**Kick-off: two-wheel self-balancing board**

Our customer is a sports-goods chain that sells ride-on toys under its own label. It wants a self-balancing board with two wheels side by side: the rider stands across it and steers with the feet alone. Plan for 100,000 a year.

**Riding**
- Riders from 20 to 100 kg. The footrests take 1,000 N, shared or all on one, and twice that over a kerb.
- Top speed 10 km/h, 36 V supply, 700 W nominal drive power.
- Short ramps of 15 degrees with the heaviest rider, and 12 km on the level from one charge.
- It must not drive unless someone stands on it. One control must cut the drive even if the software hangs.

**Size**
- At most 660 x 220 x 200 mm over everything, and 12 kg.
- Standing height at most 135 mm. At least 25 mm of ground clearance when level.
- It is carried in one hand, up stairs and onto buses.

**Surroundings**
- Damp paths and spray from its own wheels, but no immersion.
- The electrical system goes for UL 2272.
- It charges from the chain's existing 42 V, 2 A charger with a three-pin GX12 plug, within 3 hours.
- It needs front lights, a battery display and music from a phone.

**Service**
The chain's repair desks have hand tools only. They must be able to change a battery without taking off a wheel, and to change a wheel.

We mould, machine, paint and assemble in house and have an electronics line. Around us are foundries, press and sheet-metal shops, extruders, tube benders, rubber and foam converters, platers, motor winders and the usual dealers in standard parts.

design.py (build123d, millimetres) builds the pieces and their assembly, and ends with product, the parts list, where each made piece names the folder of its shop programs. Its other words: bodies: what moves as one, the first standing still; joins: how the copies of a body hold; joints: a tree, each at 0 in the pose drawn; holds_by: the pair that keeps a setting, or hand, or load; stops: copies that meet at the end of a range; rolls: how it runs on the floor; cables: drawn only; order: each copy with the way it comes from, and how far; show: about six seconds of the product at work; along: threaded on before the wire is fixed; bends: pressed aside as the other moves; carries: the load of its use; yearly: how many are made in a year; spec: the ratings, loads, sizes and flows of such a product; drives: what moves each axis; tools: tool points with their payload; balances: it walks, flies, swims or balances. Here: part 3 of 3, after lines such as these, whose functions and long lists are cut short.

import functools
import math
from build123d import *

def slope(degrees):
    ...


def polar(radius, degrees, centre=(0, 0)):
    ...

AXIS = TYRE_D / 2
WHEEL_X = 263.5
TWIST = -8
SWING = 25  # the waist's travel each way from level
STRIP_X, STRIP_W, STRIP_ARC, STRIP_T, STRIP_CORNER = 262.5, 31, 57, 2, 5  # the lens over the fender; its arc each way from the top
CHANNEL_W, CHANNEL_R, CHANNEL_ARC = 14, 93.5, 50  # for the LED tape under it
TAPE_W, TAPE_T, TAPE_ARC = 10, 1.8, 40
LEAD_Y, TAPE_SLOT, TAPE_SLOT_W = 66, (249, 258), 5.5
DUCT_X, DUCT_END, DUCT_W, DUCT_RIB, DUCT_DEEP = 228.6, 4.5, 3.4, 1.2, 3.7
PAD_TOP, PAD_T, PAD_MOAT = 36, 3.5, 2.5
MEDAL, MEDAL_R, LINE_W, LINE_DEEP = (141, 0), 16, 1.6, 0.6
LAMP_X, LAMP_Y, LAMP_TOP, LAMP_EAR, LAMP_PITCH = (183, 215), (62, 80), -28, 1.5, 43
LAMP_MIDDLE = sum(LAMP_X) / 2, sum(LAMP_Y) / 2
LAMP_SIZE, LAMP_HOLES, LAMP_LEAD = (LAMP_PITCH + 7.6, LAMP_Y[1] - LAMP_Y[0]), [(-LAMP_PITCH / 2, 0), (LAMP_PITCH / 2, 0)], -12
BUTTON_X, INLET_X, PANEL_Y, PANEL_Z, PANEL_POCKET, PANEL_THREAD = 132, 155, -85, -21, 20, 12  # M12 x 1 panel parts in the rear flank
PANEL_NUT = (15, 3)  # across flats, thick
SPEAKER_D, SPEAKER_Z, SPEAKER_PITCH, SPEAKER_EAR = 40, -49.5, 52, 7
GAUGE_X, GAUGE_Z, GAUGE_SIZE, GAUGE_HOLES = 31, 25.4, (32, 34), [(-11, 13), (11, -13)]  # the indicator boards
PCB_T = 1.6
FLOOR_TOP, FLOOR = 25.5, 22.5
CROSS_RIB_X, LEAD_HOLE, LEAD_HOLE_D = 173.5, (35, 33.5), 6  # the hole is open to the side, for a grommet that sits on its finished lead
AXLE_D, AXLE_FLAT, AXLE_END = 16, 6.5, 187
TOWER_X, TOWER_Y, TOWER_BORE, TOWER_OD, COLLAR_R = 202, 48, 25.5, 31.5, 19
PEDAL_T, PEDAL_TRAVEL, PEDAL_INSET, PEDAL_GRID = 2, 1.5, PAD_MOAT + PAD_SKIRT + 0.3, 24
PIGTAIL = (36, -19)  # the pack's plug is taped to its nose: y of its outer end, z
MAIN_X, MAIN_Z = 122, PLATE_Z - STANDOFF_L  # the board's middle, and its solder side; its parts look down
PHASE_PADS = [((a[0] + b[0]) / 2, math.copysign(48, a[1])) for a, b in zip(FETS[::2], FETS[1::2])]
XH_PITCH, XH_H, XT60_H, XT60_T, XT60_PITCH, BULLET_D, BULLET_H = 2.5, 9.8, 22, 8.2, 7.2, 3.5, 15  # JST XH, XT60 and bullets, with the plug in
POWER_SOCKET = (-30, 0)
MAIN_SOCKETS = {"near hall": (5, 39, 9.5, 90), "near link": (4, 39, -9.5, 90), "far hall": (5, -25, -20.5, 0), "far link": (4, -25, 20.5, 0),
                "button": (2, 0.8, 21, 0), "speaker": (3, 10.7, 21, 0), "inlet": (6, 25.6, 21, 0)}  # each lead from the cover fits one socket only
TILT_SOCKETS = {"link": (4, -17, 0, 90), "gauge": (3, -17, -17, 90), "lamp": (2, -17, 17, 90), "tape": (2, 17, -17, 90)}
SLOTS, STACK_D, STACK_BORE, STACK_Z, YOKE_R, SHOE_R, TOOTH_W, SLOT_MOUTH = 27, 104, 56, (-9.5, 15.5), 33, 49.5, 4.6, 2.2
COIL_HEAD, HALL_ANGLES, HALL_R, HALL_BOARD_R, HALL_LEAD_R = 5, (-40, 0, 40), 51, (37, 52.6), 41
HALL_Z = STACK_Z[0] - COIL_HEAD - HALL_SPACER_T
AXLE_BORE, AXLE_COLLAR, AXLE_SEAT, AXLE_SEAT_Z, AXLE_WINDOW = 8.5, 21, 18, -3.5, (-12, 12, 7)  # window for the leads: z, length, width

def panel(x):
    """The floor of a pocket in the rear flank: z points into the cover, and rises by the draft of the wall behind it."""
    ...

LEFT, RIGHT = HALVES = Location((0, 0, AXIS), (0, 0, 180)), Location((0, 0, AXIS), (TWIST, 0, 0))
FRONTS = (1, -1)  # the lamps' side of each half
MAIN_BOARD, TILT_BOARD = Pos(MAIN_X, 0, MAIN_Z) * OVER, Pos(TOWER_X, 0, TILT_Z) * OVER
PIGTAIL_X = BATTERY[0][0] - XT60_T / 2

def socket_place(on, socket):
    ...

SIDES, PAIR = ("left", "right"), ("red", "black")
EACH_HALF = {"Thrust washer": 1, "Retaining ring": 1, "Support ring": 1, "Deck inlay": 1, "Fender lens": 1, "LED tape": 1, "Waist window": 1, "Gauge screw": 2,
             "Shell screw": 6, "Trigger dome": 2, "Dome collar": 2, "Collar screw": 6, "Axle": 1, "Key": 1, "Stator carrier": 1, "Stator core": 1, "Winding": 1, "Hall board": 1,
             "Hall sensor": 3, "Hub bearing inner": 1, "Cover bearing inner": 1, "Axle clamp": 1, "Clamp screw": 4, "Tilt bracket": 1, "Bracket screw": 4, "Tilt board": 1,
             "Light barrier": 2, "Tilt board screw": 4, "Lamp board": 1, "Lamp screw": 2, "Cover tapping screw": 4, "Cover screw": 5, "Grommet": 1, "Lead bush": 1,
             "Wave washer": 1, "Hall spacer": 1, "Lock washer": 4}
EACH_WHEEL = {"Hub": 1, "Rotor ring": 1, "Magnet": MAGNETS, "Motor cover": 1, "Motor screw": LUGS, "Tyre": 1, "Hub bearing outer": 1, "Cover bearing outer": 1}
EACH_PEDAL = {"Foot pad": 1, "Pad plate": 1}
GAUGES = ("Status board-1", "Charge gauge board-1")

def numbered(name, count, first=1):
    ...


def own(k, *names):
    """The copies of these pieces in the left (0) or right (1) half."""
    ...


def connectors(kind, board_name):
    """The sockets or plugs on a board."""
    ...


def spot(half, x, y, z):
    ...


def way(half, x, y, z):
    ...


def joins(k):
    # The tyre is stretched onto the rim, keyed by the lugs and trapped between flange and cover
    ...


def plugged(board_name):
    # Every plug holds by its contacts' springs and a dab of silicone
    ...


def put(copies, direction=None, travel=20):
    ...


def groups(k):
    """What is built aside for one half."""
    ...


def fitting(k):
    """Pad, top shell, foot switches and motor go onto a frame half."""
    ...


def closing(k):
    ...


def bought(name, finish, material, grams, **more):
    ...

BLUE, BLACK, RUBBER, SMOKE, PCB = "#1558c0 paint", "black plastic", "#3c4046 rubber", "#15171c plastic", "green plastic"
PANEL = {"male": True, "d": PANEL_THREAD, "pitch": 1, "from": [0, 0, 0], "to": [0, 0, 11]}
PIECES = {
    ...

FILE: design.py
    "Key": bought("parallel key DIN 6885 A 6 x 6 x 14", "steel", "steel", 3.6),
    "Retaining ring": bought("retaining ring DIN 471 30 x 1.5", "blackened steel", "spring steel", 3.3, flexible=True),
    "Stop pin": bought("dowel pin ISO 8734 6 x 28 m6, hardened", "steel", "bearing steel 100Cr6", 6.2),
    "Support ring": bought("support ring DIN 988 15 x 21 x 1", "blackened steel", "spring steel", 1.3),
    "Wave washer": bought("wave spring washer 15.2 x 20.4 x 0.3, free height 0.8", "blackened steel", "spring steel", 0.3, flexible=True),
    "Lock washer": bought("spring lock washer DIN 127 B 8, captive on its screw", "blackened steel", "spring steel", 1.6),
    "Waist sleeve": bought("silicone cable sleeve 24.4 x 1, 127 long", "black rubber", "silicone", 11),
    "Grommet": bought("cable grommet for a hole of 6, bore 4", "black rubber", "rubber NBR", 0.4, flexible=True),
    "Lead bush": bought("oval cable grommet 12 x 7", "black rubber", "silicone", 0.2),
    "Battery": bought("lithium-ion battery pack 10S2P 18650, 135 x 95 x 60, 36 V 4.4 Ah 30 A, with fuse, protection board and thermistor", "#1f6fe0 plastic", "plastic", 1020),
    "MOSFET": bought("MOSFET IRFB3607, TO-220, 75 V 80 A", BLACK, "plastic", 2),
    "Insulating bush": bought("insulating bush for TO-220", "white plastic", "PBT", 0.05),
    "Light barrier": bought("slotted optical sensor ITR9608, 5 V", BLACK, "plastic", 0.7),
    "LED tape": bought("LED tape 12 V 1.2 W, 130 x 10, silicone-coated, self-adhesive", "white plastic", "plastic", 3),
    "Power button": bought("push button switch M12, momentary, 48 V 2 A", "chrome", "brass", 8, threads=[PANEL]),
    "Charge inlet": bought("charge socket GX12, 3 pins, 42 V 5 A", "chrome", "zinc", 7, threads=[PANEL]),
    "Inlet cap": bought("dust plug for a GX12 socket", "black rubber", "rubber EPDM", 0.5),
    "Panel nut": bought("panel nut M12 x 1, 15 across flats", "nickel", "brass", 2, threads=[PANEL | {"male": False, "to": [0, 0, PANEL_NUT[1]]}]),
    "Speaker": bought("speaker 40 mm with Bluetooth amplifier, 12 V 3 W", BLACK, "steel", 42),
    "Power socket": bought("XT60 board connector, male, 60 A", "yellow plastic", "PA6", 3.4), "Battery lead plug": bought("XT60 plug, male, 60 A", "yellow plastic", "PA6", 3.4),
    **dict.fromkeys(("Power plug", "Battery plug"), bought("XT60 plug, female, 60 A", "yellow plastic", "PA6", 3.4)),
    "Phase socket": bought("bullet connector 3.5 mm, board socket, 30 A", "brass", "brass", 0.6), "Phase plug": bought("bullet connector 3.5 mm, plug with sleeve, 30 A", "green plastic", "brass", 0.9),
    **{f"{kind} {ways} way": bought(f"JST XH {what}, {ways} ways, 3 A", "white plastic", "PA6", 0.15 * ways) for kind, what in (("Socket", "header"), ("Plug", "plug")) for ways in range(2, 7)},

    **{name: {"bought": size} for size, names in {
        "BEARING 6002": ("Hub bearing inner", "Hub bearing outer"), "BEARING 6003": ("Cover bearing inner", "Cover bearing outer"),
        "ISO7380 M8x25": ("Clamp screw",), "ISO10642 M4x12": ("Motor screw",), "ISO7045 M4x10": ("Bracket screw", "Plate screw", "Cage screw", "Cover screw"),
        "ISO7045 M3x8": ("Collar screw",), "ISO7045 M3x6": ("MOSFET screw", "Main board screw"), "STANDOFF M3x10": ("Standoff",),
        "TAPPING 3.9x13": ("Shell screw", "Cover tapping screw", "Handle screw"), "TAPPING 2.9x9.5": ("Tilt board screw", "Lamp screw", "Speaker screw"),
        "TAPPING 2.2x6.5": ("Gauge screw",)}.items() for name in names}}
for name, piece in PIECES.items():
    if "folder" in piece:
        piece["folder"] = name.lower().replace(" ", "_")


def cable(d, colour, *runs):
    """A lead along straight runs (half, corner, corner, ...), whose corners are rounded to a little over three diameters."""
    corners = [(SIDES[k], Vector(spot(HALVES[k], *p))) for k, *points in runs for p in points]
    ways = [(b[1] - a[1]).normalized() for a, b in zip(corners, corners[1:])]
    through = [(*corners[0], ways[0])]
    for (body, p), a, b in zip(corners[1:], ways, ways[1:]):
        reach = 3.1 * d * slope(a.get_angle(b) / 2)
        through += [(body, p - a * reach, a), (body, p + b * reach, b)] if reach > 0.5 else [(body, p, (a + b).normalized())]
    return {"d": d, "finish": f"{colour} rubber", "through": [[body, [round(v, 2) for v in p], [round(v, 3) for v in w]] for body, p, w in through + [(*corners[-1], ways[-1])]]}


def cores(d, colours, k, *points, flat=False):
    """Single wires side by side along one run, which end level with each other; `flat` lays them side by side in y only."""
    steps = [d * (n - (len(colours) - 1) / 2) for n in range(len(colours))]
    shift = (0, 1, 0) if flat else (0.75, 0.75, 0.75)
    return [cable(d, colour, (k, *[(x + step * shift[0], y + step * shift[1], z + step * shift[2] * (0 < i < len(points) - 1)) for i, (x, y, z) in enumerate(points)]))
            for colour, step in zip(colours, steps)]


def behind(x, *depths):
    """Points on the axis of the button or the inlet."""
    return [tuple((panel(x) * Pos(0, 0, depth)).position) for depth in depths]


def past_battery(x, y):
    """A right-hand lead's way from x under the battery's cage, and up into the pivot tube at y."""
    return [(x, y, -46), (98, y, -46), (66, y, -38), (66, y, -5), (30, y, -5)]


def under(on, socket, z=None, high=XH_H):
    """Where a lead leaves its plug, or the point straight under it at z."""
    x, y, top = (socket_place(on, socket) * Pos(0, 0, high)).position
    return x, y, top if z is None else z


def into(on, socket, z):
    return under(on, socket, z), under(on, socket)


def from_motor(y, z):
    """A motor lead's way out of the stator and along the axle's bore, y and z off its middle."""
    x = WHEEL_X + AXLE_WINDOW[0] + z
    return [(x, y, z), (AXLE_END - 11 - z, y, z)]


def phase(n, k):
    y, z = ((1.4, 1.4), (-1.4, 1.4), (-1.4, -1.4))[n]
    u, v = PHASE_PADS[n + 3 * k]
    lane, level, x = 2.7 * (n - 2), -21 - 3 * n, AXLE_END - 11 - z
    start = [(WHEEL_X + AXLE_WINDOW[0] + z - 0.4, y, -YOKE_R), *from_motor(y, z)]
    end = [(MAIN_X + u, -v, level), (MAIN_X + u, -v, MAIN_Z - PCB_T - BULLET_H)]
    colour = ("yellow", "green", "blue")[n]
    if k == 0:
        return cable(2.4, colour, (0, *start, (x, y, level), (x - 6, lane - 31, level), *end))
    return cable(2.4, colour, (1, *start, (x, y, -18), *past_battery(x + 1, lane)),
                 (0, (30, -lane, -5), (71, -lane, -5), (74, 19 - lane, level), (88, 35 - lane, level), *end))


def hall_lead(k):
    start = [(WHEEL_X + HALL_Z - PCB_T - 1.3, 1.4, -HALL_LEAD_R), (WHEEL_X + HALL_Z - PCB_T - 1.3, 1.4, -29), (WHEEL_X + AXLE_WINDOW[0] - 1.4, 1.4, -17), *from_motor(1.4, -1.4)]
    x = start[-1][0]
    if k == 0:
        return cable(2.4, "grey", (0, *start, (x, 1.4, -18), *into(MAIN_BOARD, MAIN_SOCKETS["near hall"], -18)))
    return cable(2.4, "grey", (1, *start, (x, 1.4, -18), *past_battery(x, 2.7)),
                 (0, (30, -2.7, -5), (68, -2.7, -5), (78, 10, -22), *into(MAIN_BOARD, MAIN_SOCKETS["far hall"], -22)))


def link_lead(k):
    start = into(TILT_BOARD, TILT_SOCKETS["link"], -47)[::-1]
    if k == 0:
        return cable(2.4, "black", (0, *start, (169, 6, -47), (169, 6, -30), *into(MAIN_BOARD, MAIN_SOCKETS["near link"], -16)))
    return cable(2.4, "black", (1, *start, *past_battery(172, 5.4)),
                 (0, (30, -5.4, -5), (68, -5.4, -5), (78, -14, -20), *into(MAIN_BOARD, MAIN_SOCKETS["far link"], -20)))


def battery_leads(y, colour):
    """One pole: the pack's own short lead, and the long one through the waist."""
    x, _, top = under(MAIN_BOARD, (2, *POWER_SOCKET, 90), high=XT60_H)
    end, z = PIGTAIL[0], PIGTAIL[1] - y
    return [cable(3.2, colour, (1, (PIGTAIL_X + 17.5, end + 10.5, z), (PIGTAIL_X, end + 10.5, z), (PIGTAIL_X, end, z))),
            cable(3.2, colour, (1, (PIGTAIL_X, end - XT60_H, z), (PIGTAIL_X, -y, z), (PIGTAIL_X, -y, 4.5), (30, -y, 4.5)),
                  (0, (30, y, 4.5), (71, y, 4.5), (71, y, top - 12), (x, y, top - 12), (x, y, top)))]


def light_leads(k):
    front, (x, y), tape_z = FRONTS[k], LEAD_HOLE, CHANNEL_R + TAPE_T / 2
    tape_end = polar(tape_z, 90 - TAPE_ARC)
    duct = [(u, LEAD_Y, z) for u, z in ((252.5, 65.5), (247.5, 61.5), (240, 56), (235, 46), (232.2, 32), (231.2, DUCT_END), (231.2, -0.5), (225.7, -6), (225.7, -36))]
    return [*cores(1, ("red", "green", "white"), k, (x, 14, GAUGE_Z - 0.5), (x, y - 5.5, GAUGE_Z - 2), (x, y, GAUGE_Z - 9), (x, y, -13), (46, 29, -20), (64, 26, -33),
                   *([(74, 24, -39.5), (98, 22, -46.5), (170, 22, -46.5)] if k else [(100, 40, -36), (165, 38, -42)]), *into(TILT_BOARD, TILT_SOCKETS["gauge"], -46)),
            *cores(1.2, PAIR, k, (LAMP_MIDDLE[0] + LAMP_LEAD, front * LAMP_MIDDLE[1], LAMP_TOP + PCB_T + 0.6), (180.5, front * (LAMP_Y[0] + 4.5), LAMP_TOP + 3.2), (176.5, front * (LAMP_Y[0] - 5), LAMP_TOP + 3.2),
                   (176.5, front * 44, -40), (178, front * 28, -47.5), *into(TILT_BOARD, TILT_SOCKETS["lamp"], -47.5)),
            *cores(1.2, PAIR, k, (STRIP_X, *tape_end), (TAPE_SLOT[1] - 1, LEAD_Y - 1, 69.5), *duct, (222, 40, -45), *into(TILT_BOARD, TILT_SOCKETS["tape"], -45), flat=True)]


# Supply rails
#   36 V (27.5 to 42), 20 A lasting, 30 A peak: battery with its fuse and protection board, XT60 on the pack's nose, two leads of 2.5 mm2 through the pivot tube, XT60 on the main board.
#     The XT60 plugs are keyed, so the battery can't be reversed. A 43 V suppressor takes the surges of braking; on a full pack the controller warns and slows the board.
#   42 V 2 A: charger, charge inlet, lead, fuse and diode on the main board, battery.
#   12 V 1.5 A: step-down converter on the main board. The button starts it, and the controller's pulses hold it on, so that it drops out if the controller hangs. It feeds the gate drivers.
#   5 V 0.1 A for the Hall sensors and the comparators: a regulator on the main board. 3.3 V 0.1 A for the controllers: one on the main board and one on each tilt board.
# Loads and inputs
#   Each motor: a bridge of six 75 V MOSFETs with a shunt, 25 A peak, which a comparator shuts down at 35 A; three leads of 1.5 mm2 through the hollow axle, the right one's also through the pivot tube,
#     to bullet plugs. It is also the brake. At 320 rpm its rated 10 N m takes 15.4 A and 26.4 V. Its peak of 15 N m takes 23 A; the pack's 30 A give that to both up to 240 rpm, and 12.5 N m at 320.
#   Each motor's three Hall sensors: a five-core lead the same way, through series resistors to inputs of the main controller.
#   Each tilt board, with its motion sensor and two light barriers: a four-core link (12 V, ground, two serial lines) from the main board.
#   Lamp board, LED tape and indicator board of each half: a resettable fuse of 0.3 A, a limiting resistor and transistors on its tilt board, two or three wires each.
#   Speaker: 12 V from the main board, through a resettable fuse of 0.5 A.
#   Button: two cores, fed through 10 kilohm. It is the stop button: pressed, it shuts down all six gate drivers without the controller.
# The motors' leads are threaded through the axles before their plugs go on. Inside the covers each lead has slack to lift a cover or a board aside; they are drawn without it
CABLES = [*battery_leads(XT60_PITCH / 2, "red"), *battery_leads(-XT60_PITCH / 2, "black"),
          *[lead for k in (0, 1) for lead in (*[phase(n, k) for n in range(3)], hall_lead(k), link_lead(k), *light_leads(k))],
          *cores(1.2, PAIR, 0, *behind(BUTTON_X, 18, 25), (120, -50, -15), *into(MAIN_BOARD, MAIN_SOCKETS["button"], -14)),
          *cores(1.6, PAIR, 0, *behind(INLET_X, 15, 23), (144, -52, -15), *into(MAIN_BOARD, MAIN_SOCKETS["inlet"], -14)),
          *cores(1.2, PAIR, 0, (MEDAL[0] - 6, -8, SPEAKER_Z + 17.5), (MEDAL[0] - 6, -8, -25), *into(MAIN_BOARD, MAIN_SOCKETS["speaker"], -14))]

UP, DOWN, RIGHT_DOWN = [0, 0, 1], [0, 0, -1], way(RIGHT, 0, 0, -1)
product = {
    "name": "Self-balancing board, 6.5 inch",
    "yearly": 100000,
    "pieces": PIECES,
    "bodies": {"left": ["Left frame-1"],
               "right": own(1, "frame", "top shell", "bottom cover", "lamp lens", *EACH_HALF) + [GAUGES[1], "Battery-1", "Battery plug-1", "Battery lead plug-1", "Battery foam-1", "Battery cage-1"]
               + numbered("Cage screw", 4) + numbered("Handle screw", 3) + connectors("Socket", "Tilt board-2") + connectors("Plug", "Tilt board-2"),
               **{f"{side} wheel": own(k, *EACH_WHEEL) for k, side in enumerate(SIDES)},
               **{f"{side} pedal": own(k, *EACH_PEDAL) for k, side in enumerate(SIDES)}},
    "joins": joins(0) + joins(1) + plugged("Main board-1")
    + [["Stop pin-1", "Left frame-1", "press"], ["Waist sleeve-1", "Pivot tube-1", "press"], ["Power socket-1", "Main board-1", "solder"], ["Power plug-1", "Power socket-1", "press"], ["Battery foam-1", "Right frame-1", "glue"]]
    + [["Inlet cap-1", "Charge inlet-1", "press"]]
    + [[copy, "Heat plate-1", "press"] for copy in numbered("Standoff", 4)] + [[copy, "Main board-1", "solder"] for copy in numbered("MOSFET", 12) + numbered("Phase socket", 6)]
    + [[f"Phase plug-{k}", f"Phase socket-{k}", "press"] for k in range(1, 7)] + [["Battery plug-1", "Battery-1", "glue"], ["Battery lead plug-1", "Battery plug-1", "press"]],
    "joints": [{"name": "waist", "type": "hinge", "on": "left", "moves": "right", "at": [0, 0, AXIS], "axis": [1, 0, 0], "range": [-SWING - TWIST, SWING - TWIST], "holds_by": "hand"},
               *[{"name": f"{side} wheel", "type": "hinge", "on": side, "moves": f"{side} wheel", "at": spot(half, WHEEL_X, 0, 0), "axis": [1, 0, 0]} for side, half in zip(SIDES, HALVES)],
               *[{"name": f"{side} pedal", "type": "slide", "on": side, "moves": f"{side} pedal", "at": spot(half, TOWER_X, 0, FLOOR_TOP), "axis": way(half, 0, 0, -1), "range": [0, PEDAL_TRAVEL]}
                 for side, half in zip(SIDES, HALVES)]],
    "stops": [{"joint": "waist", "at": end - TWIST, "between": ["Right frame-1", "Stop pin-1"]} for end in (-SWING, SWING)]
    + [{"joint": f"{side} pedal", "at": end, "between": own(k, *pair)} for k, side in enumerate(SIDES) for end, pair in ((0, ("Foot pad", "top shell")), (PEDAL_TRAVEL, ("Pad plate", "frame")))],
    "bends": [own(k, "Foot pad", "frame") for k in (0, 1)] + [[dome, *own(k, "Pad plate")] for k in (0, 1) for dome in own(k, "Trigger dome")],
    "drives": [{"joint": f"{side} wheel", "by": own(k, "Stator core", "Rotor ring"), "rated": 10, "peak": 15, "speed": 1920, "brake": False} for k, side in enumerate(SIDES)],
    "tools": [{"on": f"Foot pad-{k + 1}", "at": spot(half, 165, 0, PAD_TOP), "payload_kg": 50} for k, half in enumerate(HALVES)],
    "balances": True,
    "rolls": {"along": [0, -1, 0], "wheels": [[f"{side} wheel", f"Tyre-{k + 1}"] for k, side in enumerate(SIDES)]},
    "carries": [{"on": ["Foot pad-1", "Foot pad-2"], "newtons": 1000}],
    "cables": CABLES,
    # Pivot tube and washers are greased; machine screws without a lock washer carry a patch of thread lock
    "order": [*groups(0), *groups(1),
              {"group": "main board", "steps": [put(["Main board-1"]), put(numbered("MOSFET", 12), UP), put(["Power socket-1"] + numbered("Phase socket", 6) + connectors("Socket", "Main board-1"), DOWN)]},
              {"group": "battery", "steps": [put(["Battery-1"]), put(["Battery plug-1"], [-1, 0, 0])]},
              {"group": "controller", "steps": [put(["Heat plate-1"]), put(numbered("Standoff", 4), UP), put(numbered("Insulator", 2), DOWN), put(["@main board"], DOWN),
                                                put(numbered("Insulating bush", 12), DOWN), put(numbered("MOSFET screw", 12) + numbered("Main board screw", 4), DOWN)]},
              put(["Left frame-1"]), put(["Stop pin-1"], [1, 0, 0], 25), put(["Pivot tube-1"], [1, 0, 0], 70), put(["Waist sleeve-1"], [1, 0, 0], 130),
              put(["Thrust washer-3"], [1, 0, 0], 70), put(["Right frame-1"], [1, 0, 0], 70),
              *[{"put": own(k, name), "path": [way(half, 9, 0, 0), way(half, 0, 0, -60)]} for k, half in enumerate(HALVES) for name in ("Thrust washer", "Retaining ring")],
              *fitting(0), *fitting(1),
              put(["@controller"], DOWN, 100), put(numbered("Plate screw", 4), DOWN, 100), put(["Power plug-1"] + numbered("Phase plug", 6) + connectors("Plug", "Main board-1"), DOWN, 90),
              put(["Battery foam-1"], RIGHT_DOWN, 110), put(["@battery"], RIGHT_DOWN, 110), {"put": ["Battery lead plug-1"], "path": [way(RIGHT, 0, -9, 0), way(RIGHT, 0, 0, -70)]},
              put(["Battery cage-1"], RIGHT_DOWN, 90), put(numbered("Cage screw", 4), RIGHT_DOWN, 95),
              *closing(0), *closing(1)],
    "show": [{"move": {"waist": -TWIST, "left pedal": PEDAL_TRAVEL, "right pedal": PEDAL_TRAVEL}, "seconds": 0.6}, {"move": {"roll": 500}, "seconds": 1.6}, {"move": {"waist": 20 - TWIST}, "seconds": 0.8},
             {"move": {"waist": -20 - TWIST}, "seconds": 1.2}, {"move": {"waist": 0, "roll": 0}, "seconds": 1.6}, {"move": {"left pedal": 0, "right pedal": 0}, "seconds": 0.3}],
    "spec": {"size": [599, 206, 185], "grams": 10500, "volts": 36, "watts": 700},
}
